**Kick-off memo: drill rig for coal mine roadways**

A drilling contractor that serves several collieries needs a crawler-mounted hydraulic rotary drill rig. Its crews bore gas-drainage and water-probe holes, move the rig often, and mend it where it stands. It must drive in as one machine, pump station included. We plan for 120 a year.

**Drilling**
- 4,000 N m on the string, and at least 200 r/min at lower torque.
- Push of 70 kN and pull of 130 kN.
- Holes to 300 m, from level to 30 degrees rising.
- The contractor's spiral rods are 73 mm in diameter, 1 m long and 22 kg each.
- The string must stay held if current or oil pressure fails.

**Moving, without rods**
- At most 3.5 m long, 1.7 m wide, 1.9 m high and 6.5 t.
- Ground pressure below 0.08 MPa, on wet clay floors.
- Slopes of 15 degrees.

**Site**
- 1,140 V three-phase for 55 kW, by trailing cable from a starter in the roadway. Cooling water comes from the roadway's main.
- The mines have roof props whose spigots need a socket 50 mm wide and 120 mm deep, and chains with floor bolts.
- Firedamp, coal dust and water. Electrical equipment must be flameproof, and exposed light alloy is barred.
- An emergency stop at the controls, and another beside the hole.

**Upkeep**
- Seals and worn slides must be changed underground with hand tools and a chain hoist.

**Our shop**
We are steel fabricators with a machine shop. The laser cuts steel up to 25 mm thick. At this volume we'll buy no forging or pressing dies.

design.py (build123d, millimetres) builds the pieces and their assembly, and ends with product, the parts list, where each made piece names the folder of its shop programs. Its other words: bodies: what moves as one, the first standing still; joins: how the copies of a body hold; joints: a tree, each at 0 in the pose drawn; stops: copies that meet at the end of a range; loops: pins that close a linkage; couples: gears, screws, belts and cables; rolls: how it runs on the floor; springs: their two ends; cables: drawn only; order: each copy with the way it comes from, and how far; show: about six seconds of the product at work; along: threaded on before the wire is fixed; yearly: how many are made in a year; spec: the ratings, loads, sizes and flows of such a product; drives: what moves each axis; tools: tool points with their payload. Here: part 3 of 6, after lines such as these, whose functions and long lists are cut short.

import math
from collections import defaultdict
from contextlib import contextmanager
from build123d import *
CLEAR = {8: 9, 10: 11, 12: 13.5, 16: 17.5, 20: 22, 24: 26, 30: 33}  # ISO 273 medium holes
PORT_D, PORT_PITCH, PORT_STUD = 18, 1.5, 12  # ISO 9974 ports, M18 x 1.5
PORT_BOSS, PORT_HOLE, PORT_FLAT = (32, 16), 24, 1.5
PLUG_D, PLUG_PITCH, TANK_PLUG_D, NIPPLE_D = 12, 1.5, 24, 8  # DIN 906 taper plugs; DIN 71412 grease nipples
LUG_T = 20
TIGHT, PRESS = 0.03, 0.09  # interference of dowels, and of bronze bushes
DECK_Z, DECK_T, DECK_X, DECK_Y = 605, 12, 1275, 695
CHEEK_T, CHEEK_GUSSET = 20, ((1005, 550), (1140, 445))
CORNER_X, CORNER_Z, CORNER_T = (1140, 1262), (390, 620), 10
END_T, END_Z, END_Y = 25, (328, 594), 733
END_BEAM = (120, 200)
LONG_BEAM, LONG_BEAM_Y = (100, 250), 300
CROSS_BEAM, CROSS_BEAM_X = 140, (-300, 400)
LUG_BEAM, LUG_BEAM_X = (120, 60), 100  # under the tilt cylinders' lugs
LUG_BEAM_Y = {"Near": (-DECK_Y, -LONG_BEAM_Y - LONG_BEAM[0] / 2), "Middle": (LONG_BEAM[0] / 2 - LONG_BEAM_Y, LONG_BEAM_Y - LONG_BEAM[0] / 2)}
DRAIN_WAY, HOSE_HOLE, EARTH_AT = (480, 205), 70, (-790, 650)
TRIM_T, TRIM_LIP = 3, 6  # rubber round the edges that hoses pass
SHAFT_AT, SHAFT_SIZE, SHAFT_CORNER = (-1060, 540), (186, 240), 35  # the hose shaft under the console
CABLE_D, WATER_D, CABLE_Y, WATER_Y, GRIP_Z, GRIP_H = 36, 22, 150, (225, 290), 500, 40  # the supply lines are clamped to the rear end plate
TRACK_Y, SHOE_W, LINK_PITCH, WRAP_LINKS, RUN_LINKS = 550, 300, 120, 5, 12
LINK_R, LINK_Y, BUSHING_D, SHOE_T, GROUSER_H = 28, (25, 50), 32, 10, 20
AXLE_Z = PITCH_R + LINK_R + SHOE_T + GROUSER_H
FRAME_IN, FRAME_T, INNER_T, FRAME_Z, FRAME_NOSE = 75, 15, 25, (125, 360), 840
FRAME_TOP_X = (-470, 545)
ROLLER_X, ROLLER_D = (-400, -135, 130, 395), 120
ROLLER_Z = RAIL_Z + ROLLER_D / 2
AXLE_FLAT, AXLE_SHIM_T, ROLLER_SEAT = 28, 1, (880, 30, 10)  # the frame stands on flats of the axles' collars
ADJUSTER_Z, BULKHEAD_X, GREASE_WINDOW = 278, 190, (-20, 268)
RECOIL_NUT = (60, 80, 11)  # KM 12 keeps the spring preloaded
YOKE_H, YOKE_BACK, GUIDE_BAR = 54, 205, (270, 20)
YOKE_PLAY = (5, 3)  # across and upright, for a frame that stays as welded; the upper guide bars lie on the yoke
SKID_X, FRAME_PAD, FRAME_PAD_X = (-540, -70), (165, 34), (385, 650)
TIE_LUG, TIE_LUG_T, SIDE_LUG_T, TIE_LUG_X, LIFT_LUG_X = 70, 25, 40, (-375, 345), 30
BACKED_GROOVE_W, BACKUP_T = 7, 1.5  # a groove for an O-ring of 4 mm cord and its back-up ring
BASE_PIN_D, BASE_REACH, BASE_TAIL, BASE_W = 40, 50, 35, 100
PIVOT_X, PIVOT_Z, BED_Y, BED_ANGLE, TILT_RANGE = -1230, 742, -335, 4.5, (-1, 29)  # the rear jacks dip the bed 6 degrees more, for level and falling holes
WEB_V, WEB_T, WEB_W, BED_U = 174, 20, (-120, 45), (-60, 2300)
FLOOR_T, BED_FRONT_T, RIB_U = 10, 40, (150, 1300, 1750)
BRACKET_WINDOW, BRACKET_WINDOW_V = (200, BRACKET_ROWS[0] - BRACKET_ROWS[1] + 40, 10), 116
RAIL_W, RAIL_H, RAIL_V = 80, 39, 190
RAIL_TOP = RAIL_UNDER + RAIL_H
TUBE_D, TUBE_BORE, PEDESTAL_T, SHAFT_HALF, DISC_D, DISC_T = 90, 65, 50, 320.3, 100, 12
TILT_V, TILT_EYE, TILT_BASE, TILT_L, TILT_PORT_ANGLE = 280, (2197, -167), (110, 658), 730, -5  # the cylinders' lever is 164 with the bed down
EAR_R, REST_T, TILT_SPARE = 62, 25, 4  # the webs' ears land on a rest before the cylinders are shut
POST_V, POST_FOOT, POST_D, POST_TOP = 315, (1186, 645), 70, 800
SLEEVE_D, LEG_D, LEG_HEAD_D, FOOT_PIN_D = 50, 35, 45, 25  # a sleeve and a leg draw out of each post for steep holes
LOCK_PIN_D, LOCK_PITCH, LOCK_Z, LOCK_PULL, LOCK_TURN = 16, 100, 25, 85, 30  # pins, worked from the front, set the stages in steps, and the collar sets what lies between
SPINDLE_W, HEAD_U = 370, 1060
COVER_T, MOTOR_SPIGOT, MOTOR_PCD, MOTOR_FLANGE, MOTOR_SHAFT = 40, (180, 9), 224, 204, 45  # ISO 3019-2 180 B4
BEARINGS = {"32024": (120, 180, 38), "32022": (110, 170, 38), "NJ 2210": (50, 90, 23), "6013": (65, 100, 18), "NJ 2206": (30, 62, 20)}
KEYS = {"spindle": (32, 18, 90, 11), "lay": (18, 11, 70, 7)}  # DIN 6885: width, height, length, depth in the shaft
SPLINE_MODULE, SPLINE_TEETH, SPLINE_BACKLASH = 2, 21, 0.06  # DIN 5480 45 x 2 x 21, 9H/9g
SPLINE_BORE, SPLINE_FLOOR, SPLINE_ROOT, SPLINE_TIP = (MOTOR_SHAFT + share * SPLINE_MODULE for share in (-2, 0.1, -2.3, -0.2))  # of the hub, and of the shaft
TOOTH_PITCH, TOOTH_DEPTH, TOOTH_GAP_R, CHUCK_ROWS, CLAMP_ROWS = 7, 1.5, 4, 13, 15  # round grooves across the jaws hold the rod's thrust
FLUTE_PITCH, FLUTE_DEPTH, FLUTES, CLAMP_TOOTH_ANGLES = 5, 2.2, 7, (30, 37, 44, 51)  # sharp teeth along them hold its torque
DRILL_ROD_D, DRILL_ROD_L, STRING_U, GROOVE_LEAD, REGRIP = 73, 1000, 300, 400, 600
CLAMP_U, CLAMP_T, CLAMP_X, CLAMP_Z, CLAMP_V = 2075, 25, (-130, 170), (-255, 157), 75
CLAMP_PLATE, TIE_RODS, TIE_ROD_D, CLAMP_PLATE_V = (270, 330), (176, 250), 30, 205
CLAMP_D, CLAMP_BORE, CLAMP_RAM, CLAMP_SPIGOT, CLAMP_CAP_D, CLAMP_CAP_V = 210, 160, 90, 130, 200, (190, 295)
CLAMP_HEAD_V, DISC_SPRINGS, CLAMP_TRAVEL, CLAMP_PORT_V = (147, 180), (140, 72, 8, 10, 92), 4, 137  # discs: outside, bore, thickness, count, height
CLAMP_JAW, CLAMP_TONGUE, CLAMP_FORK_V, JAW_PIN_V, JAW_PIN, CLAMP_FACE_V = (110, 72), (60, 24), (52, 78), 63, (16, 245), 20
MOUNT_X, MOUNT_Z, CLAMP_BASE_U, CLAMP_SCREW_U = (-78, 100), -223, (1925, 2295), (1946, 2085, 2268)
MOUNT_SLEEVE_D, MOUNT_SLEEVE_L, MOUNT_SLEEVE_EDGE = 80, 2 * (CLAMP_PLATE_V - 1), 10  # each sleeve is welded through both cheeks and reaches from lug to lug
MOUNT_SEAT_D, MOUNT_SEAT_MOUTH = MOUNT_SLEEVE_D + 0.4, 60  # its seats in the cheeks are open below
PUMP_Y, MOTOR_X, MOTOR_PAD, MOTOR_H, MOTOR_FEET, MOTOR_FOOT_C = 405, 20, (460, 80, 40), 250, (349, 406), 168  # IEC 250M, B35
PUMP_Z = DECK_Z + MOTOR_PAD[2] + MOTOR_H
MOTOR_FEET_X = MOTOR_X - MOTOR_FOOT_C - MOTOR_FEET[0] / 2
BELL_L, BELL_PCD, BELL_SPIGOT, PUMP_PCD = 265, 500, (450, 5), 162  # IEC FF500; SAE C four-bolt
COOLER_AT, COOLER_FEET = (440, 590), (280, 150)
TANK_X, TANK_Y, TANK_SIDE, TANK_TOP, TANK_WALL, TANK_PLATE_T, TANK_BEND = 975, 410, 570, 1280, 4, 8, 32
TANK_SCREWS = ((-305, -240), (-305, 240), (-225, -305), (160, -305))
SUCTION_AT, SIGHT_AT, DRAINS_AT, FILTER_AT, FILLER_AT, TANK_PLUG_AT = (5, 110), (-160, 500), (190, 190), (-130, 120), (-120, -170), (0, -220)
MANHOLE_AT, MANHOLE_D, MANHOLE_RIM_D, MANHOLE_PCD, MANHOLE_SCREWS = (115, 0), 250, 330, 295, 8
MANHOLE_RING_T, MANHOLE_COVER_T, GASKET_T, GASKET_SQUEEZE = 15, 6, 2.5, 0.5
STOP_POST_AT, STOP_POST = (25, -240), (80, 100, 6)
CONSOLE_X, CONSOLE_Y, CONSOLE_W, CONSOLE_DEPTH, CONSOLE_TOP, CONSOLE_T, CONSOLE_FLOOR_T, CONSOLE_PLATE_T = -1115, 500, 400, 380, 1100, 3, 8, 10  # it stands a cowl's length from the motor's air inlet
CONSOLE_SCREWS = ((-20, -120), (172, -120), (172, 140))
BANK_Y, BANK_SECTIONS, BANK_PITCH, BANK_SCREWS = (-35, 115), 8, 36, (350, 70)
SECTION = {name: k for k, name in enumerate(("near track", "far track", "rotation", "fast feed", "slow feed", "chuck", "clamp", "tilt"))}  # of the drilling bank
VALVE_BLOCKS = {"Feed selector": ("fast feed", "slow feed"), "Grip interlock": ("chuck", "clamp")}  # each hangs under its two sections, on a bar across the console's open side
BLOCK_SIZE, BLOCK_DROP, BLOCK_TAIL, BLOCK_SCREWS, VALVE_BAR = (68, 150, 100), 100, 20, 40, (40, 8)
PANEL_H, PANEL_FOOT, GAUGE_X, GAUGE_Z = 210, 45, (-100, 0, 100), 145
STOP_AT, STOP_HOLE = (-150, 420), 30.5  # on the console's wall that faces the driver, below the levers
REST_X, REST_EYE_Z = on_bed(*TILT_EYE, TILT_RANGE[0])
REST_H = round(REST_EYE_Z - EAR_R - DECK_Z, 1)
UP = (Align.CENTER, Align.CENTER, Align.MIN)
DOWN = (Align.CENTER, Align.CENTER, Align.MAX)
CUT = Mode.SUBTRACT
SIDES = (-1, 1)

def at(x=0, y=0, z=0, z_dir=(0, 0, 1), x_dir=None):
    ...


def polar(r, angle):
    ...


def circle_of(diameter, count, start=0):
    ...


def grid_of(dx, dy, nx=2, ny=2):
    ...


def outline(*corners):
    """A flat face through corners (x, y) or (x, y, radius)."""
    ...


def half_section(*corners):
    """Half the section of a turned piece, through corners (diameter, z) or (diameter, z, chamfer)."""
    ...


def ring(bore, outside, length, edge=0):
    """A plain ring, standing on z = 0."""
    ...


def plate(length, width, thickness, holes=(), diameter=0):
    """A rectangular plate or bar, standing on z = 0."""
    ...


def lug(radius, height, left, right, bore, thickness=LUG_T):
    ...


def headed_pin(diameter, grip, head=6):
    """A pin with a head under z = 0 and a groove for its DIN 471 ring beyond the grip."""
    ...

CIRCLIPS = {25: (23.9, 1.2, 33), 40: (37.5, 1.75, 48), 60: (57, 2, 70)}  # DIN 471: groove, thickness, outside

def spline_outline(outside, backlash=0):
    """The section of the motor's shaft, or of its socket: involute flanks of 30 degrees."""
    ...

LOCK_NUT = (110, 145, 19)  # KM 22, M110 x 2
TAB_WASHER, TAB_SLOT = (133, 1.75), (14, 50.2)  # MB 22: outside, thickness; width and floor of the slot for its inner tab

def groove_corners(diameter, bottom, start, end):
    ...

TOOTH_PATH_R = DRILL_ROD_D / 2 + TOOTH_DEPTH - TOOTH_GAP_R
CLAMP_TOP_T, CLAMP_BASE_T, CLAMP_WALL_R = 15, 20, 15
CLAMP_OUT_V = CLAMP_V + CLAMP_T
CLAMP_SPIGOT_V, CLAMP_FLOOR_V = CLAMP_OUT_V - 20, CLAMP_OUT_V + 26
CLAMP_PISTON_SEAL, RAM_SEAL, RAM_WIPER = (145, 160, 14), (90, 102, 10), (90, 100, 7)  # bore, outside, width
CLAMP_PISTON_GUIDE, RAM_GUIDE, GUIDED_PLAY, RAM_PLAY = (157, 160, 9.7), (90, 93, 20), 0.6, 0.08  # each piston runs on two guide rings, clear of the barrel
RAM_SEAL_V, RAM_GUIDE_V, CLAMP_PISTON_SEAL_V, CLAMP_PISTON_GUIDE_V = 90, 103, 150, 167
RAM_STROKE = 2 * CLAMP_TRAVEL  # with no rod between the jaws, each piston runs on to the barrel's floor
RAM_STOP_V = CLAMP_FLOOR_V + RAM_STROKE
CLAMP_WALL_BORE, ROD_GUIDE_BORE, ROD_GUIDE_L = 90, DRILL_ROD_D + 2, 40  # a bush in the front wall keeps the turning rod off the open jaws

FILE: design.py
def make_clamp_cheek():
    (rear, front), (low, high) = CLAMP_X, CLAMP_Z
    with BuildPart() as part:
        extrude(outline((rear, low - 5), (front, low - 5), (front, high), (rear, high)), CLAMP_T)
        Hole(CLAMP_SPIGOT / 2)
        with Locations(*grid_of(*TIE_RODS)):
            Hole(CLEAR[TIE_ROD_D] / 2)
        with Locations(*[(x, MOUNT_Z) for x in MOUNT_X]):
            Hole(MOUNT_SEAT_D / 2)
            Box(MOUNT_SEAT_MOUTH, MOUNT_SEAT_D, CLAMP_T, align=(Align.CENTER, Align.MAX, Align.MIN), mode=CUT)
    return part.part


def make_clamp_wall():
    """Both walls are bored on the welded box, in line with the jaws."""
    with BuildPart() as part:
        with BuildSketch():
            with Locations((0, sum(CLAMP_Z) / 2)):
                RectangleRounded(2 * CLAMP_OUT_V, CLAMP_Z[1] - CLAMP_Z[0], CLAMP_WALL_R)
        extrude(amount=CLAMP_T)
        Hole(CLAMP_WALL_BORE / 2)
    return part.part


def make_rod_guide():
    """A wear bush, pressed in flush; z = 0 on the front wall."""
    outside = CLAMP_WALL_BORE + PRESS
    with BuildPart() as part:
        revolve(half_section((ROD_GUIDE_BORE, -ROD_GUIDE_L, 4), (outside, -ROD_GUIDE_L, 1), (outside, 0, 0.5), (ROD_GUIDE_BORE, 0, 4)))
    return part.part


def make_clamp_top():
    with BuildPart() as part:
        with BuildSketch():
            with Locations((sum(CLAMP_X) / 2, 0)):
                Rectangle(CLAMP_X[1] - CLAMP_X[0], 2 * CLAMP_V)
            with GridLocations(0, 2 * CLAMP_V, 1, 2):
                SlotOverall(2 * (CLAMP_V - JAW_PIN_V + RAM_STROKE + 12), JAW_PIN[0] + 5, rotation=90, mode=CUT)  # the jaw pins keep the pistons from turning
        extrude(amount=CLAMP_TOP_T)
    return part.part


def make_clamp_barrel():
    """z is the distance from the rod; the port looks along +x."""
    spigot, floor, end, throat = CLAMP_SPIGOT_V, CLAMP_FLOOR_V, CLAMP_CAP_V[0], CLAMP_RAM + GUIDED_PLAY
    with BuildPart() as part:
        revolve(half_section((RAM_WIPER[1], spigot, 0.5), (CLAMP_SPIGOT - 0.3, spigot, 1), (CLAMP_SPIGOT - 0.3, CLAMP_OUT_V), (CLAMP_D, CLAMP_OUT_V, 2), (CLAMP_D, end, 1), (CLAMP_BORE, end, 1.5), (CLAMP_BORE, floor),
                             (throat, floor, 0.5), *groove_corners(throat, RAM_GUIDE[1], RAM_GUIDE_V + RAM_GUIDE[2], RAM_GUIDE_V), *groove_corners(throat, RAM_SEAL[1], RAM_SEAL_V + RAM_SEAL[2], RAM_SEAL_V),
                             (throat, spigot + RAM_WIPER[2]), (RAM_WIPER[1], spigot + RAM_WIPER[2])))
        split(bisect_by=Plane.YZ.offset(CLAMP_D / 2 - PORT_FLAT), keep=Keep.BOTTOM)  # sealing face of the port
        with Locations(at(CLAMP_D / 2 - PORT_FLAT, 0, CLAMP_PORT_V, (1, 0, 0))):
            CounterBoreHole(8 / 2, PORT_D / 2, 14, 30)
    return part.part


def make_clamp_piston():
    (face, back), (fork, root), ram, head = CLAMP_HEAD_V, CLAMP_FORK_V, CLAMP_RAM - RAM_PLAY, CLAMP_BORE - GUIDED_PLAY
    seal_groove, guide_groove = (groove_corners(head, bottom, v, v + width) for (bottom, _, width), v in ((CLAMP_PISTON_SEAL, CLAMP_PISTON_SEAL_V), (CLAMP_PISTON_GUIDE, CLAMP_PISTON_GUIDE_V)))
    with BuildPart() as part:
        revolve(half_section((0, fork), (ram, fork, 2), (ram, RAM_STOP_V), (110, RAM_STOP_V), (110, face), (head, face, 0.5), *seal_groove, *guide_groove,
                             (head, back, 1), (DISC_SPRINGS[1] - 1, back), (DISC_SPRINGS[1] - 1, back + DISC_SPRINGS[4] - 6, 2), (0, back + DISC_SPRINGS[4] - 6)))
        with Locations((0, 0, root)):
            Box(CLAMP_TONGUE[1], CLAMP_RAM, root, align=DOWN, mode=CUT)
        with Locations(at(0, 0, JAW_PIN_V, (1, 0, 0))):
            Hole(JAW_PIN[0] / 2, CLAMP_RAM)
    return part.part


def make_spring_cap():
    (joint, end), back, spigot = CLAMP_CAP_V, CLAMP_HEAD_V[1], CLAMP_BORE - 0.1
    room, floor = DISC_SPRINGS[0] + 2, back + DISC_SPRINGS[4]
    with BuildPart() as part:
        revolve(half_section((0, floor), (room, floor), (room, back), (spigot, back, 0.5), (spigot, back + 3), (155.3, back + 3), (155.3, back + 7), (spigot, back + 7), (spigot, joint), (CLAMP_D, joint, 1),
                             (CLAMP_D, CLAMP_PLATE_V), (CLAMP_CAP_D, CLAMP_PLATE_V), (CLAMP_CAP_D, end - 26), (CLAMP_CAP_D - 6, end - 26), (CLAMP_CAP_D - 6, end - 21), (CLAMP_CAP_D, end - 21), (CLAMP_CAP_D, end, 4), (0, end)))
        with Locations((0, 0, end)):
            Hole(PORT_D / 2, 30)
    return part.part


def make_clamp_plate():
    with BuildPart() as part:
        with BuildSketch():
            RectangleRounded(*CLAMP_PLATE, 12)
        extrude(amount=CLAMP_T)
        Hole(CLAMP_CAP_D / 2 + 0.5)
        with Locations(*grid_of(*TIE_RODS)):
            Hole(CLEAR[TIE_ROD_D] / 2)
    return part.part


CLAMP_TIPS = [polar(DRILL_ROD_D / 2, 90 - angle) for angle in CLAMP_TOOTH_ANGLES]
CLAMP_STEPS = list(zip([*(x for x, _ in CLAMP_TIPS), CLAMP_JAW[1] / 2 - 4], [DRILL_ROD_D / 2 + 3, *(z for _, z in CLAMP_TIPS)]))  # half width and floor


def make_clamp_jaw():
    """z points out from the rod's axis, which runs along y; drawn as it grips. The edges of a stepped vee are its teeth."""
    fork, root = (v - CLAMP_TRAVEL for v in CLAMP_FORK_V)
    with BuildPart() as part:
        with BuildSketch(Plane.XY.offset(fork)):
            RectangleRounded(CLAMP_JAW[1], CLAMP_JAW[0], 4)
        extrude(amount=CLAMP_FACE_V - fork)
        with BuildSketch(Plane.XY.offset(fork)):
            RectangleRounded(CLAMP_TONGUE[1] - 0.3, CLAMP_TONGUE[0], 4)
        extrude(amount=root - fork - 1)
        for half_width, floor in CLAMP_STEPS:
            Box(2 * half_width, CLAMP_JAW[0], floor, align=UP, mode=CUT)
        with GridLocations(0, TOOTH_PITCH, 1, CLAMP_ROWS):
            Torus(TOOTH_PATH_R, TOOTH_GAP_R, rotation=(90, 0, 0), mode=CUT)
        with Locations(at(0, 0, JAW_PIN_V - CLAMP_TRAVEL, (1, 0, 0))):
            Hole(JAW_PIN[0] / 2, CLAMP_JAW[1])
    return part.part


def make_jaw_pin():
    diameter, length = JAW_PIN
    with BuildPart() as part:
        revolve(half_section((0, -40), (diameter - 0.1, -40, 1.5), (diameter - 0.1, CLAMP_RAM / 2), (diameter + 4, CLAMP_RAM / 2), (diameter + 4, length - 40, 2), (0, length - 40)))
    return part.part


def make_clamp_base():
    middle = sum(CLAMP_BASE_U) / 2
    return plate(CLAMP_BASE_U[1] - CLAMP_BASE_U[0], 2 * (CLAMP_PLATE_V + CLAMP_T), CLAMP_BASE_T, [(u - middle, side * RAIL_V) for u in CLAMP_SCREW_U for side in SIDES], CLEAR[16])


def make_clamp_lug():
    return lug(38, SPINDLE_W + MOUNT_Z - RAIL_TOP - CLAMP_BASE_T, 40, 40, BASE_PIN_D, CLAMP_T)


def make_mount_sleeve():
    """Its chamfers clear the welds of the lugs."""
    with BuildPart() as part:
        revolve(half_section((BASE_PIN_D, 0), (MOUNT_SLEEVE_D, 0, MOUNT_SLEEVE_EDGE), (MOUNT_SLEEVE_D, MOUNT_SLEEVE_L, MOUNT_SLEEVE_EDGE), (BASE_PIN_D, MOUNT_SLEEVE_L)))
    return part.part


def make_mount_pin():
    head = 14
    with BuildPart() as part:
        add(headed_pin(BASE_PIN_D, 2 * (CLAMP_PLATE_V + CLAMP_T), head))
        with Locations((0, 0, -head)):
            Hole(8 / 2, 8)  # centre hole
    return part.part


# ---------------------------------------------------------------- tank and console

TANK_WALL_H = TANK_TOP - DECK_Z - 2 * TANK_PLATE_T
TANK_HOLES = [(spot, 80.5) for spot in (SUCTION_AT, SIGHT_AT, DRAINS_AT)]
CONSOLE_SHELL, CONSOLE_BEND = (CONSOLE_W - 16, CONSOLE_DEPTH - 60), 4
CONSOLE_H = CONSOLE_TOP - DECK_Z - CONSOLE_FLOOR_T - CONSOLE_PLATE_T
STOP_SEAT = at(STOP_AT[0], 0, STOP_AT[1], (0, -1, 0))
CONSOLE_BACK_Y = CONSOLE_DEPTH / 2 - 8
BANK_X = [x for x, _ in grid_of(BANK_PITCH, 0, BANK_SECTIONS, 1)]
BLOCK_X = {name: sum(BANK_X[SECTION[section]] for section in sections) / 2 for name, sections in VALVE_BLOCKS.items()}
BLOCK_FACE_Y, BLOCK_SCREW_Z = CONSOLE_BACK_Y - CONSOLE_SHELL[1] - BANK_Y[0], -VALVE_BAR[0] / 2
VALVE_BAR_HOLES = [(x + side * BLOCK_SCREWS / 2, 0) for x in BLOCK_X.values() for side in SIDES]


def u_section(width, depth, thickness, radius):
    """A U whose back lies on y = 0, open toward +y."""
    outer, inner = width / 2, width / 2 - thickness
    return outline((outer, depth), (inner, depth), (inner, thickness, radius), (-inner, thickness, radius), (-inner, depth), (-outer, depth), (-outer, 0, radius + thickness), (outer, 0, radius + thickness))


def tank_wall(holes=()):
    with BuildPart() as part:
        extrude(u_section(TANK_SIDE, TANK_SIDE / 2, TANK_WALL, TANK_BEND), TANK_WALL_H)
        for (x, z), diameter in holes:
            with Locations(at(x, 0, z, (0, -1, 0))):
                Hole(diameter / 2, 2 * TANK_WALL)
    return part.part


def make_tank_front_wall():
    return tank_wall()


def make_tank_rear_wall():
    return tank_wall(TANK_HOLES)


def make_tank_boss():  # M60 x 2
    with BuildPart() as part:
        revolve(half_section((58, -TANK_WALL - 6), (80, -TANK_WALL - 6, 1), (80, 0), (100, 0), (100, 18, 1), (60, 18), (60, -TANK_WALL), (58, -TANK_WALL)))
    return part.part


def make_tank_floor():
    half = TANK_SIDE / 2
    with BuildPart() as part:
        extrude(outline((-half - 40, -half - 40, 15), (half + 8, -half - 40, 15), (half + 8, half + 8, 30), (-half - 40, half + 8, 15)), TANK_PLATE_T)
        with Locations(*TANK_SCREWS):
            Hole(CLEAR[12] / 2)
        with Locations(TANK_PLUG_AT):
            Hole(TANK_PLUG_D / 2)  # M24 x 1.5
    return part.part


def make_tank_lid():
    with BuildPart() as part:
        with BuildSketch():
            RectangleRounded(TANK_SIDE + 12, TANK_SIDE + 12, TANK_BEND + 10)
        extrude(amount=TANK_PLATE_T)
        with Locations(FILTER_AT, FILLER_AT):
            Hole(80.5 / 2)
        with Locations(MANHOLE_AT):
            Hole(MANHOLE_D / 2)
    return part.part


def manhole_flange(bore, thickness, hole):
    with BuildPart() as part:
        add(ring(bore, MANHOLE_RIM_D, thickness))
        with PolarLocations(MANHOLE_PCD / 2, MANHOLE_SCREWS):
            Hole(hole / 2)
    return part.part


def make_manhole_ring():
    return manhole_flange(MANHOLE_D, MANHOLE_RING_T, 10)  # M10


def make_manhole_gasket():
    return manhole_flange(MANHOLE_D, GASKET_T, CLEAR[10])


def make_manhole_cover():
    return manhole_flange(0, MANHOLE_COVER_T, CLEAR[10])


def make_stop_post():
    return plate(*STOP_POST, [(0, 10)], STOP_HOLE)


def make_console_shell():
    with BuildPart() as part:
        extrude(u_section(*CONSOLE_SHELL, CONSOLE_T, CONSOLE_BEND), CONSOLE_H)
        with Locations(STOP_SEAT):
            Hole(STOP_HOLE / 2, 2 * CONSOLE_T)
    return part.part


def make_console_floor():
    with BuildPart() as part:
        add(plate(CONSOLE_W, CONSOLE_DEPTH, CONSOLE_FLOOR_T, CONSOLE_SCREWS, CLEAR[12]))
        with BuildSketch():
            with Locations((SHAFT_AT[0] - CONSOLE_X, SHAFT_AT[1] - CONSOLE_Y)):
                RectangleRounded(*SHAFT_SIZE, SHAFT_CORNER)
        extrude(amount=CONSOLE_FLOOR_T, mode=CUT)
    return part.part


def make_valve_bar():
    return plate(CONSOLE_W, *VALVE_BAR, VALVE_BAR_HOLES, CLEAR[10])


PANEL_Y = 40 - CONSOLE_DEPTH / 2
PANEL_HOLES = [(x, PANEL_Y) for x in (-150, 150)]

def make_console_top():
    with BuildPart() as part:
        with BuildSketch():
            RectangleRounded(CONSOLE_W, CONSOLE_DEPTH, 10)
            with Locations(*[(0, y) for y in BANK_Y]):
                RectangleRounded(BANK_SCREWS[0] - 26, 96, 10, mode=CUT)
        extrude(amount=CONSOLE_PLATE_T)
        with Locations(*PANEL_HOLES, *[(x, y + dy) for y in BANK_Y for x, dy in grid_of(*BANK_SCREWS)]):
            Hole(10 / 2)  # M10
    return part.part


def make_gauge_panel():
    """The upright's back lies on y = 0."""
    t = CONSOLE_T
    with BuildPart() as part:
        extrude(Plane.YZ * outline((0, 0, CONSOLE_BEND + t), (PANEL_FOOT, 0), (PANEL_FOOT, t), (t, t, CONSOLE_BEND), (t, PANEL_H), (0, PANEL_H)), CONSOLE_W / 2 - 10, both=True)
        with Locations(*[(x, 28) for x, _ in PANEL_HOLES]):
            Hole(CLEAR[10] / 2)
        with Locations(*[at(x, 0, GAUGE_Z, (0, -1, 0)) for x in GAUGE_X]):
            Hole(64 / 2)
    return part.part


# ---------------------------------------------------------------- bought parts, drawn simply

CAP_HEADS = {8: (13, 6), 10: (16, 8), 12: (18, 10), 16: (24, 14), 20: (30, 17), 24: (36, 19)}  # ISO 4762: head, key
HEX_HEADS = {10: (16, 6.4), 12: (18, 7.5), 16: (24, 10), 20: (30, 12.5)}  # ISO 4017: flats, height
WASHER = (13, 24, 2.5)  # ISO 7089 for M12: bore, outside, thickness


def hexagon(flats):
    return outline(*circle_of(flats / math.cos(math.radians(30)), 6))


def cap_screw(size, length):
    head, key = CAP_HEADS[size]
    with BuildPart() as part:
        revolve(half_section((0, -length), (size, -length, 0.6), (size, 0), (head, 0), (head, size, size / 10), (0, size)))
        extrude(Pos(0, 0, size) * hexagon(key), -0.55 * size, mode=CUT)
    return part.part


def hex_bolt(size, length):
    flats, height = HEX_HEADS[size]
    with BuildPart() as part:
        extrude(hexagon(flats), height)
        Cylinder(size / 2, length, align=DOWN)
    return part.part


def sunk_screw(size, length):
    with BuildPart() as part:
        revolve(half_section((0, -length), (size, -length, 0.6), (size, -0.62 * size), (2.24 * size, 0), (0, 0)))
        extrude(hexagon(round(0.65 * size)), -0.4 * size, mode=CUT)
    return part.part


def lock_pin(grip):
    """Its locking balls are left out."""
    shank = LOCK_PIN_D - 0.1
    with BuildPart() as part:
        revolve(half_section((0, -grip - 10), (shank, -grip - 10, 1.5), (shank, 0), (22, 0), (22, 4), (17, 8), (17, 18), (26, 22), (26, 26, 1), (9, 26), (9, 31), (0, 31)))
    return part.part


def taper_plug(size, length):
    """Its thread's taper of 1 in 16 is left out."""
    with BuildPart() as part:
        revolve(half_section((0, -length), (size, -length, 0.6), (size, 0), (0, 0)))
        extrude(hexagon(size / 2), -0.39 * size, mode=CUT)
    return part.part


def make_inspection_plug():
    """Its thread's taper of 1 in 16 is left out."""
    with BuildPart() as part:
        revolve(half_section((0, -8), (PORT_D, -8, 0.6), (PORT_D, 2), (0, 2)))
        extrude(Pos(0, 0, 2) * hexagon(13), 8)
    return part.part


def dowel(size, length):
    with BuildPart() as part:
        revolve(half_section((0, 0), (size, 0, size / 10), (size, length, size / 10), (0, length)))
    return part.part


def make_diamond_pin():
    """Its head is relieved toward the round dowel, so that their distance needn't be exact."""
    with BuildPart() as part:
        add(dowel(20, 50))
        for side in SIDES:
            extrude(Pos(0, 0, 30) * outline(*[(side * x, y) for x, y in ((2, 11), (8, 0), (2, -11), (12, -11), (12, 11))]), 20, mode=CUT)
    return part.part


def o_ring(bore, cord):
    with BuildPart() as part:
        Torus((bore + cord) / 2, cord / 2)
    return part.part


def lip_seal(bore, outside, width, inward):
    """Drawn free: its lip stands a sixth of its section proud of the face that it seals."""
    lip = (outside - bore) / 6
    rest, face, tip = (outside, bore, bore - lip) if inward else (bore, outside, outside + lip)
    with BuildPart() as part:
        revolve(half_section((rest, 0), (face, 0), (tip, width / 3), (tip, 2 * width / 3), (face, width), (rest, width)))
    return part.part


def shaft_seal(bore, outside, width):
    """DIN 3760, drawn free: its rubber rim is 0.3 larger than its seat."""
    return lip_seal(bore, outside + 0.3, width, inward=True)


def circlip(size):
    groove, thickness, outside = CIRCLIPS[size]
    with BuildPart() as part:
        add(ring(groove, outside, thickness))
        Box(outside, size / 6, 3 * thickness, align=(Align.MIN, Align.CENTER, Align.CENTER), mode=CUT)
    return part.part


def key(name):
    width, height, length, _ = KEYS[name]
    with BuildPart() as part:
        with BuildSketch():
            SlotOverall(length, width)
        extrude(amount=height)
    return part.part


def bearing_ring(name, outer):
    """The cup, or the inner ring with its rollers; a tapered bearing's cone narrows toward +z."""
    bore, outside, width = BEARINGS[name]
    wide, narrow = (bore + (outside - bore) * f for f in ((0.85, 0.62) if name.startswith("32") else (0.55, 0.55)))
    with BuildPart() as part:
        if outer:
            revolve(half_section((wide + 0.1, 0), (outside, 0, 1), (outside, width, 1), (narrow + 0.1, width)))
        else:
            revolve(half_section((bore, 0, 1), (wide, 0), (narrow, width), (bore, width, 1)))
    return part.part


def slotted_ring_nut(thread_d, outside, height):
    with BuildPart() as part:
        add(ring(thread_d, outside, height))
        with PolarLocations(outside / 2, 4):
            Box(round(outside / 14), round(outside / 12), height, align=UP, mode=CUT)
    return part.part


def make_lock_nut():
    return slotted_ring_nut(*LOCK_NUT)


def make_tab_washer():
    """Of its outer tabs only the one that is bent into the nut is drawn."""
    (outside, thickness), (slot, floor) = TAB_WASHER, TAB_SLOT
    with BuildPart() as part:
        add(ring(LOCK_NUT[0] + 0.2, outside, thickness))
        with Locations((floor + 4.5, 0)):
            Box(8, slot - 0.4, thickness, align=UP)
        extrude(Plane.YZ * outline((60, 0), (67.7, 0), (67.7, -8), (69.5, -8), (69.5, thickness), (60, thickness)), 5.8, both=True)
    return part.part


def make_recoil_nut():
    return slotted_ring_nut(*RECOIL_NUT)


TIE_ROD_L = 2 * (CLAMP_PLATE_V + CLAMP_T + 35)


def make_tie_rod():
    with BuildPart() as part:
        Cylinder(TIE_ROD_D / 2, TIE_ROD_L, align=DOWN)
    return part.part


def make_slotted_nut():
    with BuildPart() as part:
        extrude(hexagon(46), 24)
        Cylinder(42 / 2, 33, align=UP)
        with Locations(*[Location((0, 0, 24), a) for a in (30, 90, 150)]):
            Box(50, 7, 10, align=UP, mode=CUT)
        Hole(TIE_ROD_D / 2)
    return part.part


def make_disc_springs():
    outside, bore, thickness, count, height = DISC_SPRINGS
    step, ends = height / count, lambda k: (bore, outside)[k % 2]
    slits = lambda d: [p for k in range(1, count) if ends(k) != d for p in ((d, k * step - step + thickness), (outside + bore - d + (8 if d == outside else -8), k * step), (d, k * step + step - thickness))]
    with BuildPart() as part:
        revolve(half_section((bore, 0), (outside, 0), *slits(outside), (outside, height), (bore, height), *reversed(slits(bore))))
    return part.part


def make_elbow():
    """Its stud points to -z, its hose tail along +x."""
    with BuildPart() as part:
        Cylinder(PORT_D / 2, PORT_STUD, align=DOWN)
        extrude(hexagon(24), 8)
        Cylinder(10, 32, align=UP)
        with Locations(at(0, 0, ELBOW_TAIL[2], (1, 0, 0))):
            Cylinder(9, ELBOW_TAIL[0], align=UP)
    return part.part


ELBOW_TAIL, LOCK_TAILS, JACK_TAILS = (40, 0, 22), [(100, y, 24) for y in (-20, 0, 20)], ((0, 22), 42)


def lock_valve(tails):
    """A banjo stud under the block; tails lists the hose tails and the ways that they point."""
    with BuildPart() as part:
        Cylinder(PORT_D / 2, PORT_STUD, align=DOWN)
        Cylinder(13, 6, align=UP)
        with Locations((30, 0, 6)):
            Box(100, 58, 34, align=UP)
        extrude(Pos(0, 0, 40) * hexagon(24), 9)
        with Locations(*[at(*tail, way) for tail, way in tails]):
            Cylinder(8.5, 20, align=DOWN)
    return part.part


def make_counterbalance_valve():
    return lock_valve([(tail, (1, 0, 0)) for tail in LOCK_TAILS])


def make_jack_valve():
    """It takes its two hoses from either side; the other side is capped."""
    return lock_valve([(LOCK_TAILS[1], (1, 0, 0)), *[((x, side * JACK_TAILS[1], LOCK_TAILS[1][2]), (0, side, 0)) for x in JACK_TAILS[0] for side in SIDES]])


def make_grease_nipple():
    with BuildPart() as part:
        revolve(half_section((0, -5.5), (NIPPLE_D, -5.5, 0.5), (NIPPLE_D, 0), (5, 0), (5, 6), (6.5, 7.5), (4.5, 10), (0, 10)))
        extrude(hexagon(9), 3.5)
    return part.part


def make_breather():
    with BuildPart() as part:
        Cylinder(12 / 2, 12, align=DOWN)
        extrude(hexagon(14), 6)
        revolve(half_section((0, 6), (16, 6), (16, 16, 2), (0, 16)))
    return part.part


def make_chuck_filter():
    with BuildPart() as part:
        revolve(half_section((0, -12), (PORT_D, -12), (PORT_D, 0), (28, 0), (28, 5), (64, 5), (64, 14), (56, 18), (56, 130, 8), (0, 130)))
        with Locations(at(0, 0, 80, (1, 0, 0))):
            Cylinder(13, 55, align=UP)
    return part.part


MOTOR_KNEE, MOTOR_BEND, MOTOR_TAILS = 85, 22, ((-62, -36, 12, 52), 62, -270)
MOTOR_END = Pos(0, 0, -MOTOR_KNEE) * Rot(-MOTOR_BEND, 0, 0) * Pos(0, 0, -190)


def make_rotation_motor():
    """Bent-axis motor: z = 0 on its flange, the body lies behind and bends down."""
    with BuildPart() as part:
        with BuildSketch():
            RectangleRounded(MOTOR_FLANGE, MOTOR_FLANGE, 20)
        extrude(amount=-22)
        Cylinder(MOTOR_SPIGOT[0] / 2 - 0.02, MOTOR_SPIGOT[1] - 1, align=UP)
        Cylinder(74, MOTOR_KNEE, align=DOWN)
        with Locations(MOTOR_END):
            add(revolve(half_section((0, 0), (190, 0, 6), (190, 60), (198, 60), (198, 72), (190, 72), (180, 110), (140, 200), (0, 200)), mode=Mode.PRIVATE))
            with Locations((0, 0, -20)):
                Box(150, 215, 60)  # port block with the displacement control
            with Locations(*[(x, y, 70) for x, y in circle_of(184, 10, 18)]):
                Cylinder(8, 24, align=UP)  # screws of the housing's joint
        for x, radius in zip(MOTOR_TAILS[0], (10, 10, 17, 17)):
            with Locations((x, MOTOR_TAILS[1], MOTOR_TAILS[2])):
                Cylinder(radius, 70, align=DOWN)
                with Locations(at(0, 0, -50, (0, -1, 0))):
                    Cylinder(radius - 2, 55, align=UP)
        with Locations(*circle_of(MOTOR_PCD, 4, 45)):
            Hole(CLEAR[16] / 2, 23)
        Hole(MOTOR_SHAFT / 2 + 0.05, 50)
        with Locations((0, 0, -45)):
            Cylinder(30.05, 10.2, mode=CUT)
    return part.part


def make_rotation_motor_shaft():
    with BuildPart() as part:
        revolve(half_section((0, -50), (60, -50), (60, -40), (MOTOR_SHAFT - 0.02, -40), (MOTOR_SHAFT - 0.02, 14), (40, 16), (40, 76, 1), (0, 76)))
        extrude(Pos(0, 0, 26) * spline_outline(SPLINE_TIP, SPLINE_BACKLASH), 48, dir=(0, 0, 1))
    return part.part


def make_drill_rod():
    """Two spiral grooves between plain joints; the pin is at z = 0."""
    joint = 50
    with BuildSketch() as section:
        with Locations((DRILL_ROD_D / 2 + 5, 0)):
            Circle(11)
    length = DRILL_ROD_L - 2 * joint
    groove = Solid.extrude_linear_with_rotation(section.face(), (0, 0, 0), (0, 0, length), 360 * length / GROOVE_LEAD)
    with BuildPart() as part:
        revolve(half_section((30, -45), (55, -45, 2), (55, 0), (DRILL_ROD_D, 0, 1), (DRILL_ROD_D, DRILL_ROD_L, 1), (55, DRILL_ROD_L), (55, DRILL_ROD_L - 48), (30, DRILL_ROD_L - 48)))
        for turn in (45, 225):
            add(Location((0, 0, joint), turn) * groove, mode=CUT)
    return part.part


def make_flushing_swivel():
    with BuildPart() as part:
        revolve(half_section((30, -170), (50, -170), (DRILL_ROD_D - 3, -150), (DRILL_ROD_D - 3, -64), (60, -64), (60, -60), (DRILL_ROD_D - 3, -60), (DRILL_ROD_D - 3, 0, 1), (55, 0), (55, -48), (30, -48)))
    return part.part


EARTH_TERMINAL = (MOTOR_FEET[1] / 2 - 10, 15 - MOTOR_H, MOTOR_FEET_X - MOTOR_X - MOTOR_FEET[0] / 2 - 55)
FRONT_GLAND = (-55, 300, -85)


def make_earth_lug():
    with BuildPart() as part:
        with BuildSketch():
            SlotCenterPoint((6, 0), (0, 0), 24)
        extrude(amount=3)
        with Locations(at(18, 0, 5, (1, 0, 0))):
            Cylinder(5, 27, align=UP)
        Hole(CLEAR[12] / 2)
    return part.part


def make_toothed_washer():
    return ring(13, 20.5, 1)


def grommet(thickness):
    bore, lip = HOSE_HOLE - 2 * TRIM_T, HOSE_HOLE + 2 * TRIM_LIP
    with BuildPart() as part:
        revolve(half_section((bore, -TRIM_T, 1), (lip, -TRIM_T), (lip, 0), (HOSE_HOLE, 0), (HOSE_HOLE, thickness), (lip, thickness), (lip, thickness + TRIM_T), (bore, thickness + TRIM_T, 1)))
    return part.part


def make_deck_grommet():
    return grommet(DECK_T)


def make_web_grommet():
    return grommet(WEB_T)


def edge_trim(width, height, corner, thickness):
    """A U-profile round an opening in a plate that stands on z = 0."""
    with BuildPart() as part:
        for out, over, mode in ((TRIM_LIP, TRIM_T, Mode.ADD), (TRIM_LIP + 1, 0, CUT), (0, 0, Mode.ADD), (-TRIM_T, TRIM_T, CUT)):
            with BuildSketch(Plane.XY.offset(-over)):
                RectangleRounded(width + 2 * out, height + 2 * out, corner + out)
            extrude(amount=thickness + 2 * over, mode=mode)
    return part.part


def make_shaft_trim():
    return edge_trim(*SHAFT_SIZE, SHAFT_CORNER, DECK_T + CONSOLE_FLOOR_T)


def make_bracket_trim():
    return edge_trim(*BRACKET_WINDOW, FLOOR_T)


def make_electric_motor():
    """z runs along the shaft from the flange's face, y up."""
    with BuildPart() as part:
        revolve(half_section((0, -790), (400, -790, 30), (450, -760), (450, -640), (390, -640), (390, -60), (360, -22), (550, -22), (550, 0), (BELL_SPIGOT[0], 0), (*BELL_SPIGOT, 1), (400, BELL_SPIGOT[1]), (400, 0), (0, 0)))
        with BuildSketch(Plane.XY.offset(-640)):
            with Locations(*[Location(polar(205, a), a) for a in range(-30, 211, 12)]):
                Rectangle(36, 7)
        extrude(amount=560)
        with Locations((0, 260, -230)):
            Box(230, 150, 230)  # terminal box
            with Locations(at(0, 20, -115, (0, 0, -1))):
                with GridLocations(110, 0, 2, 1):
                    Cylinder(30, 50, align=UP)
        with Locations(FRONT_GLAND):
            Cylinder(16, 30, align=DOWN)
        with Locations(EARTH_TERMINAL):
            Cylinder(7, 15, align=UP)
        feet = (0, -MOTOR_H, MOTOR_FEET_X - MOTOR_X)
        with Locations(at(*feet, (0, 1, 0))):
            with GridLocations(MOTOR_FEET[1] - 20, 0, 2, 1):
                Box(100, MOTOR_FEET[0] + 80, 30, align=UP)
            with GridLocations(290, 0, 2, 1):
                Box(30, MOTOR_FEET[0] + 80, 130, align=UP)
            with Locations(*grid_of(MOTOR_FEET[1], MOTOR_FEET[0])):
                Hole(24 / 2, 31)
        with Locations(*circle_of(BELL_PCD, 8, 22.5)):
            Hole(18.5 / 2, 23)
        Hole(65.1 / 2, 100)
    return part.part


def keyed_shaft(diameter, start, end, key_width, key_z):
    with BuildPart() as part:
        revolve(half_section((0, start), (diameter, start, 1), (diameter, end, 1), (0, end)))
        with Locations((diameter / 2, 0, key_z)):
            Box(6, key_width, 45)
    return part.part


def make_electric_motor_shaft():
    return keyed_shaft(65, -100, 140, 18, 100)


def make_pump_shaft():
    return keyed_shaft(32, -95, 60, 10, -65)


def make_coupling():
    """z = 0 on the motor's flange."""
    with BuildPart() as part:
        revolve(half_section((65, 60), (115, 60), (115, 125), (160, 125), (160, 185), (90, 185), (90, 235), (32, 235), (32, BELL_L - 95), (0, BELL_L - 95), (0, 140), (65, 140)))
        for diameter, width, z in ((65, 18, 100), (32, 10, 205)):
            with Locations((diameter / 2, 0, z)):
                Box(6.6, width, 80 if diameter > 40 else 70, mode=CUT)
    return part.part


def make_bell_housing():
    with BuildPart() as part:
        revolve(half_section((420, BELL_SPIGOT[1] + 1), (BELL_SPIGOT[0] + 0.1, BELL_SPIGOT[1] + 1), (BELL_SPIGOT[0] + 0.1, 0), (550, 0), (550, 28), (440, 28), (250, BELL_L), (127, BELL_L), (127, BELL_L - 25), (240, BELL_L - 25)))
        with Locations(*circle_of(BELL_PCD, 8, 22.5)):
            Hole(16 / 2, 29)
        with Locations(*[(x, y, BELL_L) for x, y in circle_of(PUMP_PCD, 4, 45)]):
            Hole(12 / 2, 26)
    return part.part


PUMP_PORTS = {"main": (0, 125, 190), "auxiliary": (0, 85, 330), "drain": (-112, 0, 110), "signal": (115, 80, 125), "suction": (0, DECK_Z + TANK_PLATE_T + SUCTION_AT[1] - PUMP_Z, 190)}


def make_tandem_pump():
    """z = 0 on its flange, y up."""
    with BuildPart() as part:
        with BuildSketch():
            RectangleRounded(150, 150, 16)
        extrude(amount=20)
        revolve(half_section((0, -12), (126.9, -12), (126.9, 70), (190, 95), (200, 250, 10), (110, 250), (120, 385, 10), (0, 385)))
        for port, radius in (("main", 22), ("auxiliary", 14)):
            with Locations(at(*PUMP_PORTS[port], (0, 1, 0))):
                Cylinder(radius, 50, align=DOWN)
        with Locations(at(*PUMP_PORTS["drain"], (-1, 0, 0))):
            Cylinder(10, 30, align=DOWN)
        with Locations(PUMP_PORTS["suction"]):
            Cylinder(26, 40, align=DOWN)
            with Locations((0, 30, -60)):
                Box(76, 136, 70)
        with Locations((105, 30, 170)):
            Box(50, 60, 130)  # load-sensing, pressure and power regulator
        with Locations(at(*PUMP_PORTS["signal"], (0, 1, 0))):
            Cylinder(7, 25, align=DOWN)
        with Locations((65, 15, 320)):
            Box(40, 45, 90)  # pressure regulator of the auxiliary pump
        with Locations(*circle_of(PUMP_PCD, 4, 45)):
            Hole(CLEAR[12] / 2, 21)
        Hole(32.1 / 2, 60)
    return part.part


WATER_TAILS = [(-225, y, 85) for y in (-22, 22)]


def make_cooler():
    with BuildPart() as part:
        with Locations(at(0, 0, 85, (1, 0, 0))):
            Cylinder(55, 400)
            with Locations((0, 0, -185), (0, 0, 185)):
                Cylinder(68, 20)
        with Locations(*[at(*tail, (-1, 0, 0)) for tail in WATER_TAILS]):
            Cylinder(11, 30, align=DOWN)
        with GridLocations(COOLER_FEET[0], 0, 2, 1):
            Box(40, COOLER_FEET[1] + 36, 8, align=UP)
            Box(12, 70, 50, align=UP)
            with Locations((0, 0, 130)):
                Cylinder(19, 40, align=UP)
        with Locations(*grid_of(*COOLER_FEET)):
            Hole(CLEAR[12] / 2, 9)
    return part.part


def tank_fitting(*corners, tail=None):
    """A fitting that screws into a tank boss, M60 x 2, with a hose tail along +x at that height."""
    with BuildPart() as part:
        revolve(half_section(*corners))
        if tail:
            with Locations(at(0, 0, tail, (1, 0, 0))):
                Cylinder(22, 75, align=UP)
    return part.part


def make_suction_valve():
    return tank_fitting((0, -60), (48, -60), (48, -40), (56, -40), (56, -22), (60, -22), (60, 0), (80, 0), (80, 55, 8), (52, 55), (52, 75), (0, 75))


def make_suction_strainer():
    """It screws on to the suction valve inside the tank, M48 x 2."""
    with BuildPart() as part:
        revolve(half_section((0, -220), (100, -220, 4), (100, -65, 4), (66, -65), (66, -40), (48, -40), (48, -63), (0, -63)))
    return part.part


def make_sight_glass():
    return tank_fitting((0, -18), (60, -18), (60, 0), (78, 0), (78, 14, 2), (54, 14), (54, 10), (0, 10))


DRAIN_TAILS = [(x, y, 85) for x, y in circle_of(56, 6)]


def make_drain_manifold():
    with BuildPart() as part:
        add(tank_fitting((0, -18), (60, -18), (60, 0), (80, 0), (80, 55, 4), (0, 55)))
        with Locations(*DRAIN_TAILS):
            Cylinder(8.5, 30, align=DOWN)
    return part.part


def make_return_filter():
    return tank_fitting((0, -330), (56, -330), (56, -22), (60, -22), (60, 0), (104, 0), (104, 70, 8), (0, 70), tail=35)


def make_filler_cap():
    return tank_fitting((0, -90), (50, -90), (50, -22), (60, -22), (60, 0), (70, 0), (70, 30), (92, 30), (92, 75, 10), (0, 75))


BANK_PORT_Y, BANK_PORT_Z, BANK_TOP_PORT, BANK_INLET_X = (-24, 24), -22, (162, 0, 92), 150
BANK_PILOTS = {"load signal": (BANK_INLET_X, -32), "displacement": (-BANK_INLET_X, 32), "gauge": (BANK_X[SECTION["rotation"]] - BANK_PITCH / 2, -40)}


def make_jack_bank():
    """Work ports below, levers above; the return and the pipe that links the banks on the end sections."""
    with BuildPart() as part:
        Box(BANK_SCREWS[0] + 26, BANK_SCREWS[1] + 34, 12, align=UP)
        with Locations(*[(x, 0, 12) for x in BANK_X]):
            Box(BANK_PITCH - 2, 100, 70, align=UP)
            with Locations(at(0, 20, 65, (0, 0.25, 1))):
                Cylinder(5, 150, align=UP)
                with Locations((0, 0, 140)):
                    Cylinder(13, 40, align=UP)
        with Locations((0, 0, 12)):
            Box(BANK_SCREWS[0] + 10, 44, 60, align=UP)
        with Locations(*[(side * BANK_TOP_PORT[0], 0, BANK_TOP_PORT[2]) for side in SIDES]):
            Cylinder(15, 25, align=DOWN)
        with Locations(*[(x, y) for x in BANK_X for y in BANK_PORT_Y]):
            Cylinder(12, -BANK_PORT_Z, align=DOWN)
        with Locations(*grid_of(*BANK_SCREWS)):
            Hole(CLEAR[10] / 2, 13)
    return part.part


def make_valve_bank():
    """The drilling bank also has handwheels for feed pressure and motor displacement, and below an inlet for each pump and its pilot outlets."""
    with BuildPart() as part:
        add(make_jack_bank())
        with GridLocations(2 * BANK_INLET_X, 0, 2, 1):
            Cylinder(11, -BANK_PORT_Z, align=DOWN)
        with Locations(*BANK_PILOTS.values()):
            Cylinder(7, -BANK_PORT_Z, align=DOWN)
        with Locations(*[(BANK_X[SECTION[name]], -28, 82) for name in ("rotation", "slow feed")]):
            Cylinder(6, 20, align=UP)
            with Locations((0, 0, 20)):
                Cylinder(20, 14, align=UP)
    return part.part


BLOCK_PORTS = [(side * BANK_PITCH / 2, y) for side in SIDES for y in BANK_PORT_Y]
BLOCK_OUTLETS = {"Feed selector": ("feed push", "feed pull"), "Grip interlock": ("grip drain", "chuck", "clamp shut", "clamp open")}
BLOCK_GAUGE = (0, -70)
ACCUMULATOR_SEAT = at(0, BLOCK_FACE_Y, 20 - BLOCK_SIZE[2], (0, -1, 0))


def valve_block(name):
    """z = 0 on its top, under the bank's middle: four inlets and a gauge port above, the outlets below."""
    with BuildPart() as part:
        with Locations((0, BLOCK_FACE_Y + BLOCK_SIZE[1] / 2)):
            Box(*BLOCK_SIZE, align=DOWN)
        with Locations(*BLOCK_PORTS):
            Cylinder(12, BLOCK_TAIL, align=UP)
        with Locations(BLOCK_GAUGE):
            Cylinder(7, BLOCK_TAIL, align=UP)
        with Locations(*[(x, y, -BLOCK_SIZE[2]) for (x, y), _ in zip(BLOCK_PORTS, BLOCK_OUTLETS[name])]):
            Cylinder(12, BLOCK_TAIL, align=DOWN)
        with Locations(*[at(side * BLOCK_SCREWS / 2, BLOCK_FACE_Y, BLOCK_SCREW_Z, (0, -1, 0)) for side in SIDES]):
            Hole(10 / 2, 20)
    return part.part


def make_feed_selector():
    return valve_block("Feed selector")


def make_grip_interlock():
    with BuildPart() as part:
        add(valve_block("Grip interlock"))
        with Locations(ACCUMULATOR_SEAT):
            Hole(PORT_D / 2, PORT_STUD + 2)
    return part.part


def make_accumulator():
    with BuildPart() as part:
        Cylinder(PORT_D / 2, PORT_STUD, align=DOWN)
        extrude(hexagon(32), 24)
        revolve(Plane.XZ * outline((0, 24), (48, 24, 30), (48, 108, 30), (0, 108)))
        Cylinder(14, 130, align=UP)  # gas valve
    return part.part


def line_clamp(diameter):
    """z = 0 under its weld plate; the line runs along y."""
    with BuildPart() as part:
        Box(diameter + 40, 45, 8, align=UP)
        Box(diameter + 34, 40, GRIP_H + diameter / 2 + 12, align=UP)
        for side in SIDES:
            extrude(Pos(side * (diameter / 2 + 8), 0, GRIP_H + diameter / 2 + 12) * hexagon(13), 5)
        with Locations(at(0, 0, GRIP_H, (0, 1, 0))):
            Hole(diameter / 2)
    return part.part


def make_gauge():
    with BuildPart() as part:
        revolve(half_section((0, -55), (14, -55), (14, -32), (63.9, -32, 2), (63.9, 0), (74, 0), (72, 7), (62, 7), (62, 4), (0, 4)))
    return part.part


def make_stop_button():
    with BuildPart() as part:
        revolve(half_section((0, -55), (30.4, -55), (30.4, 0), (44, 0), (44, 12), (22, 12), (22, 22), (58, 22), (58, 38, 8), (0, 38)))
    return part.part


# ---------------------------------------------------------------- layout, in the order of assembly

PLACES, BODIES, WHERE = defaultdict(list), defaultdict(list, frame=[]), {}
JOINS, JOINTS, LOOPS, COUPLES, STOPS, SPRINGS, DRIVES, GROUPS, STEPS = [], [], [], [], [], [], [], [], [[]]
X, Y, Z, BACK = (1, 0, 0), (0, 1, 0), (0, 0, 1), (0, 0, -1)
FLIP = Rot(180, 0, 0)


def point(place, x=0, y=0, z=0):
    return [round(v, 4) for v in (place * Pos(x, y, z)).position]


def heading(place, way=Z):
    return [round(v, 6) + 0 for v in (place * Pos(*way)).position - place.position]


def move(place, x=0, y=0, z=0):
    return heading(place, (x, y, z))


def upright(x, y, z, thickness):
    """The place of a plate that stands lengthwise, centred on y."""
    return at(x, y + thickness / 2, z, (0, -1, 0))


def new(name, place, body="frame"):
    PLACES[name].append(place)
    copy = f"{name}-{len(PLACES[name])}"
    BODIES[body].append(copy)
    WHERE[copy] = place
    return copy


def last(name):
    return f"{name}-{len(PLACES[name])}"


def step(copies, way, travel, **words):
    STEPS[-1].append({"put": copies, **({"from": way, "travel": travel} if travel else {}), **words})


def put(name, place, body="frame", travel=0, way=Z, weld=(), press=(), **words):
    """Puts in one copy, or one at each of a list of places. It comes from way, in its own frame."""
    copies, ways = [new(name, p, body) for p in (place if isinstance(place, list) else [place])], defaultdict(list)
    for copy in copies:
        ways[tuple(heading(WHERE[copy], way))].append(copy)
        JOINS.extend([[copy, other, "weld"] for other in weld] + [[copy, other, "press"] for other in press])
    for direction, together in ways.items():
        step(together, list(direction), travel, **words)
    return copies if isinstance(place, list) else copies[0]


def screws(name, face, holes, body="frame", singly=False, way_out=None):
    """Screws whose heads bear on z = 0 of that face, all set with thread lock; way_out gives the further moves of the screw in a hole."""
    travel = int(name.rpartition("x")[2]) + 2
    if singly or way_out:
        return [put(name, face * Pos(*hole), body, path=[move(face, z=travel), *(way_out(*hole) if way_out else ())]) for hole in holes]
    return put(name, [face * Pos(*hole) for hole in holes], body, travel)


def unit(names, place, bodies, travel, way=Z):
    """The fixed and the moving part of a bought unit."""
    copies = [new(name, place, body) for name, body in zip(names, bodies)]
    step(copies, heading(place, way), travel)
    return copies


def seal(name, place, body, on=()):
    """A seal is folded or stretched into its groove, and an O-ring grips by its stretch; "opened" and "press" stand for that."""
    return put(name, place, body, press=on, in_place="opened")


def backed_o_ring(name, backup, wall, body, on):
    """An O-ring and its back-up ring, which lies on that wall of the groove; the oil presses from +z."""
    seal(backup, wall, body)
    seal(name, wall * Pos(0, 0, (BACKUP_T + BACKED_GROOVE_W) / 2), body, [on])


def trim(name, place, body):
    """Rubber is worked on to its edge by hand; "opened" stands for that."""
    put(name, place, body, in_place="opened")


def pin(name, size, grip, place, body, travel=0, way_out=()):
    """A headed pin, pushed in from -z, and its circlip."""
    copy = put(name, place, body, travel or grip + 12, BACK)
    JOINS.append([put(f"Circlip {size}", place * Pos(0, 0, grip + 0.6), body, path=[move(place, 0, 0, 12), *way_out]), copy, "snap"])
    return copy


def bearing(name, place, housing, shaft, bodies, way=Z):
    rings = unit((f"Bearing {name} outer", f"Bearing {name} inner"), place, bodies, BEARINGS[name][2] + 90, way)
    JOINS.extend([[rings[0], housing, "press"], [rings[1], shaft, "press"]])


@contextmanager
def bench(name):
    """What is built aside first."""
    STEPS.append([])
    yield
    GROUPS.append({"group": name, "steps": STEPS.pop()})


def bring(name, place, travel, way=Z):
    step(["@" + name], heading(place, way), travel)


def joint(name, kind, on, moves, place, way=Z, **words):
    JOINTS.append({"name": name, "type": kind, "on": on, "moves": moves, "at": point(place), "axis": heading(place, way), **words})


WORLD = Location()
BED = Pos(PIVOT_X, BED_Y, PIVOT_Z) * Rot(0, -BED_ANGLE, 0)
HEAD = BED * at(HEAD_U, 0, SPINDLE_W, X)
CLAMP = BED * Pos(CLAMP_U, 0, SPINDLE_W)
PUMP = at(MOTOR_X, PUMP_Y, PUMP_Z, X)
TANK, CONSOLE = Pos(TANK_X, TANK_Y, DECK_Z), Pos(CONSOLE_X, CONSOLE_Y, DECK_Z)
NAMES = {-1: "near", 1: "far"}
PINS_OUT = {f"{side} {stage} pin": LOCK_PULL for side in NAMES.values() for stage in ("sleeve", "leg")}  # the struts are unpinned, and the collars' screws loosened, before the bed tilts
PORTS = {}  # for each cylinder: its load-holding valve and its elbow


def lay_platform():
    """MAG fillet welds throughout."""
    under, middle = DECK_Z - DECK_T, sum(END_Z) / 2
    deck = put("Deck plate", Pos(0, 0, under))
    long_beams = put("Long beam", [at(0, s * LONG_BEAM_Y, under - LONG_BEAM[1] / 2, X) for s in SIDES], "frame", 100, (0, -1, 0), [deck])
    end_beams = [put("End beam", at(s * (DECK_X - END_BEAM[0] / 2), 0, under - END_BEAM[1] / 2, (0, -1, 0)), "frame", 150, (s, 0, 0), [deck, *long_beams]) for s in SIDES]
    for s in SIDES:
        cheek = put("Cheek", upright(0, s * (DECK_Y + CHEEK_T / 2), 0, CHEEK_T), "frame", 50, (0, 0, -s), [deck, *end_beams])
        put("Corner plate", [upright(e * sum(CORNER_X) / 2, s * (DECK_Y + CHEEK_T + CORNER_T / 2), sum(CORNER_Z) / 2, CORNER_T) for e in SIDES], "frame", 30, (0, 0, -s), [cheek])
    for (name, span), ends in zip(LUG_BEAM_Y.items(), (("Cheek-1", long_beams[0]), long_beams)):
        put(f"{name} lug beam", upright(LUG_BEAM_X, sum(span) / 2, under - LUG_BEAM[1] / 2, 0), "frame", 260, (0, -1, 0), [deck, *ends])
    for s, beam in zip(SIDES, end_beams):
        put("End plate", at(s * DECK_X, 0, middle, (s, 0, 0), (0, s, 0)), "frame", 50, Z, [beam, "Cheek-1", "Cheek-2"])
    cross = put("Cross beam", [at(x, 0, under - LONG_BEAM[1] - CROSS_BEAM / 2, (0, -1, 0)) for x in CROSS_BEAM_X], "frame", 100, (0, -1, 0), long_beams)
    for s in SIDES:
        y, outside, top_z = s * TRACK_Y, FRAME_IN + FRAME_T, FRAME_Z[1]
        with bench(f"{NAMES[s]} track frame"):
            top = put("Frame top", Pos(sum(FRAME_TOP_X) / 2, y, top_z - FRAME_T))
            bulkhead = put("Bulkhead", at(BULKHEAD_X, y, ADJUSTER_Z, X), "frame", 50, (0, -1, 0), [top])
            for name, e, t in (("Inner frame plate", -s, INNER_T), ("Outer frame plate", s, FRAME_T)):
                side = put(name, upright(0, y + e * (FRAME_IN + t / 2), 0, t), "frame", 50, (0, 0, -e), [top, bulkhead])
                put("Guide bar", [upright(FRAME_NOSE - 15 - GUIDE_BAR[0] / 2, y + e * (FRAME_IN - LUG_T / 2), AXLE_Z + k * (YOKE_H + GUIDE_BAR[1]) / 2 - YOKE_PLAY[1] * (k < 0), LUG_T) for k in SIDES], "frame", 40, (0, 0, e), [side])
                put("Roller seat", upright((ROLLER_X[0] + ROLLER_X[-1]) / 2, y + e * (FRAME_IN - ROLLER_SEAT[2] / 2), ROLLER_Z + AXLE_FLAT + ROLLER_SEAT[1] / 2, ROLLER_SEAT[2]), "frame", 100, (0, -1, 0), [side])
            put("Skid", [upright(0, y + e * sum(LINK_Y) / 2, 0, LUG_T) for e in SIDES], "frame", 40, Y, [top])
            put("Frame pad", [Pos(x, y + s * (outside - 2 - FRAME_PAD[1] / 2), top_z) for x in FRAME_PAD_X], "frame", 40, Z, [side])
            put("Tie lug", upright(LIFT_LUG_X, y + s * (outside - TIE_LUG_T / 2), top_z, TIE_LUG_T), "frame", 40, Y, [side, top])
            put("Side tie lug", [at(x, y + s * outside, AXLE_Z, X, (0, 0, -s)) for x in TIE_LUG_X], "frame", 40, Y, [side])
        bring(f"{NAMES[s]} track frame", WORLD, 300, (0, s, 0))
        JOINS.extend([last("Inner frame plate"), beam, "weld"] for beam in cross)
    for s in SIDES:
        put("Pedestal", upright(PIVOT_X, BED_Y + s * (SHAFT_HALF - PEDESTAL_T / 2), PIVOT_Z, PEDESTAL_T), "frame", 50, Y, [deck])
        put("Tilt lug", [upright(TILT_BASE[0], BED_Y + s * TILT_V + e * (BASE_W + 2 + LUG_T) / 2, TILT_BASE[1], LUG_T) for e in SIDES], "frame", 50, Y, [deck])
        put("Post lug", [upright(POST_FOOT[0], BED_Y + s * POST_V + e * (LEG_HEAD_D + 1 + LUG_T) / 2, POST_FOOT[1], LUG_T) for e in SIDES], "frame", 50, Y, [deck])
        put("Motor pad", Pos(MOTOR_FEET_X, PUMP_Y + s * MOTOR_FEET[1] / 2, DECK_Z), "frame", 50, Z, [deck])
    put("Bed rest", at(round(REST_X) - REST_T / 2, BED_Y, DECK_Z + REST_H / 2, X), "frame", 50, Y, [deck])
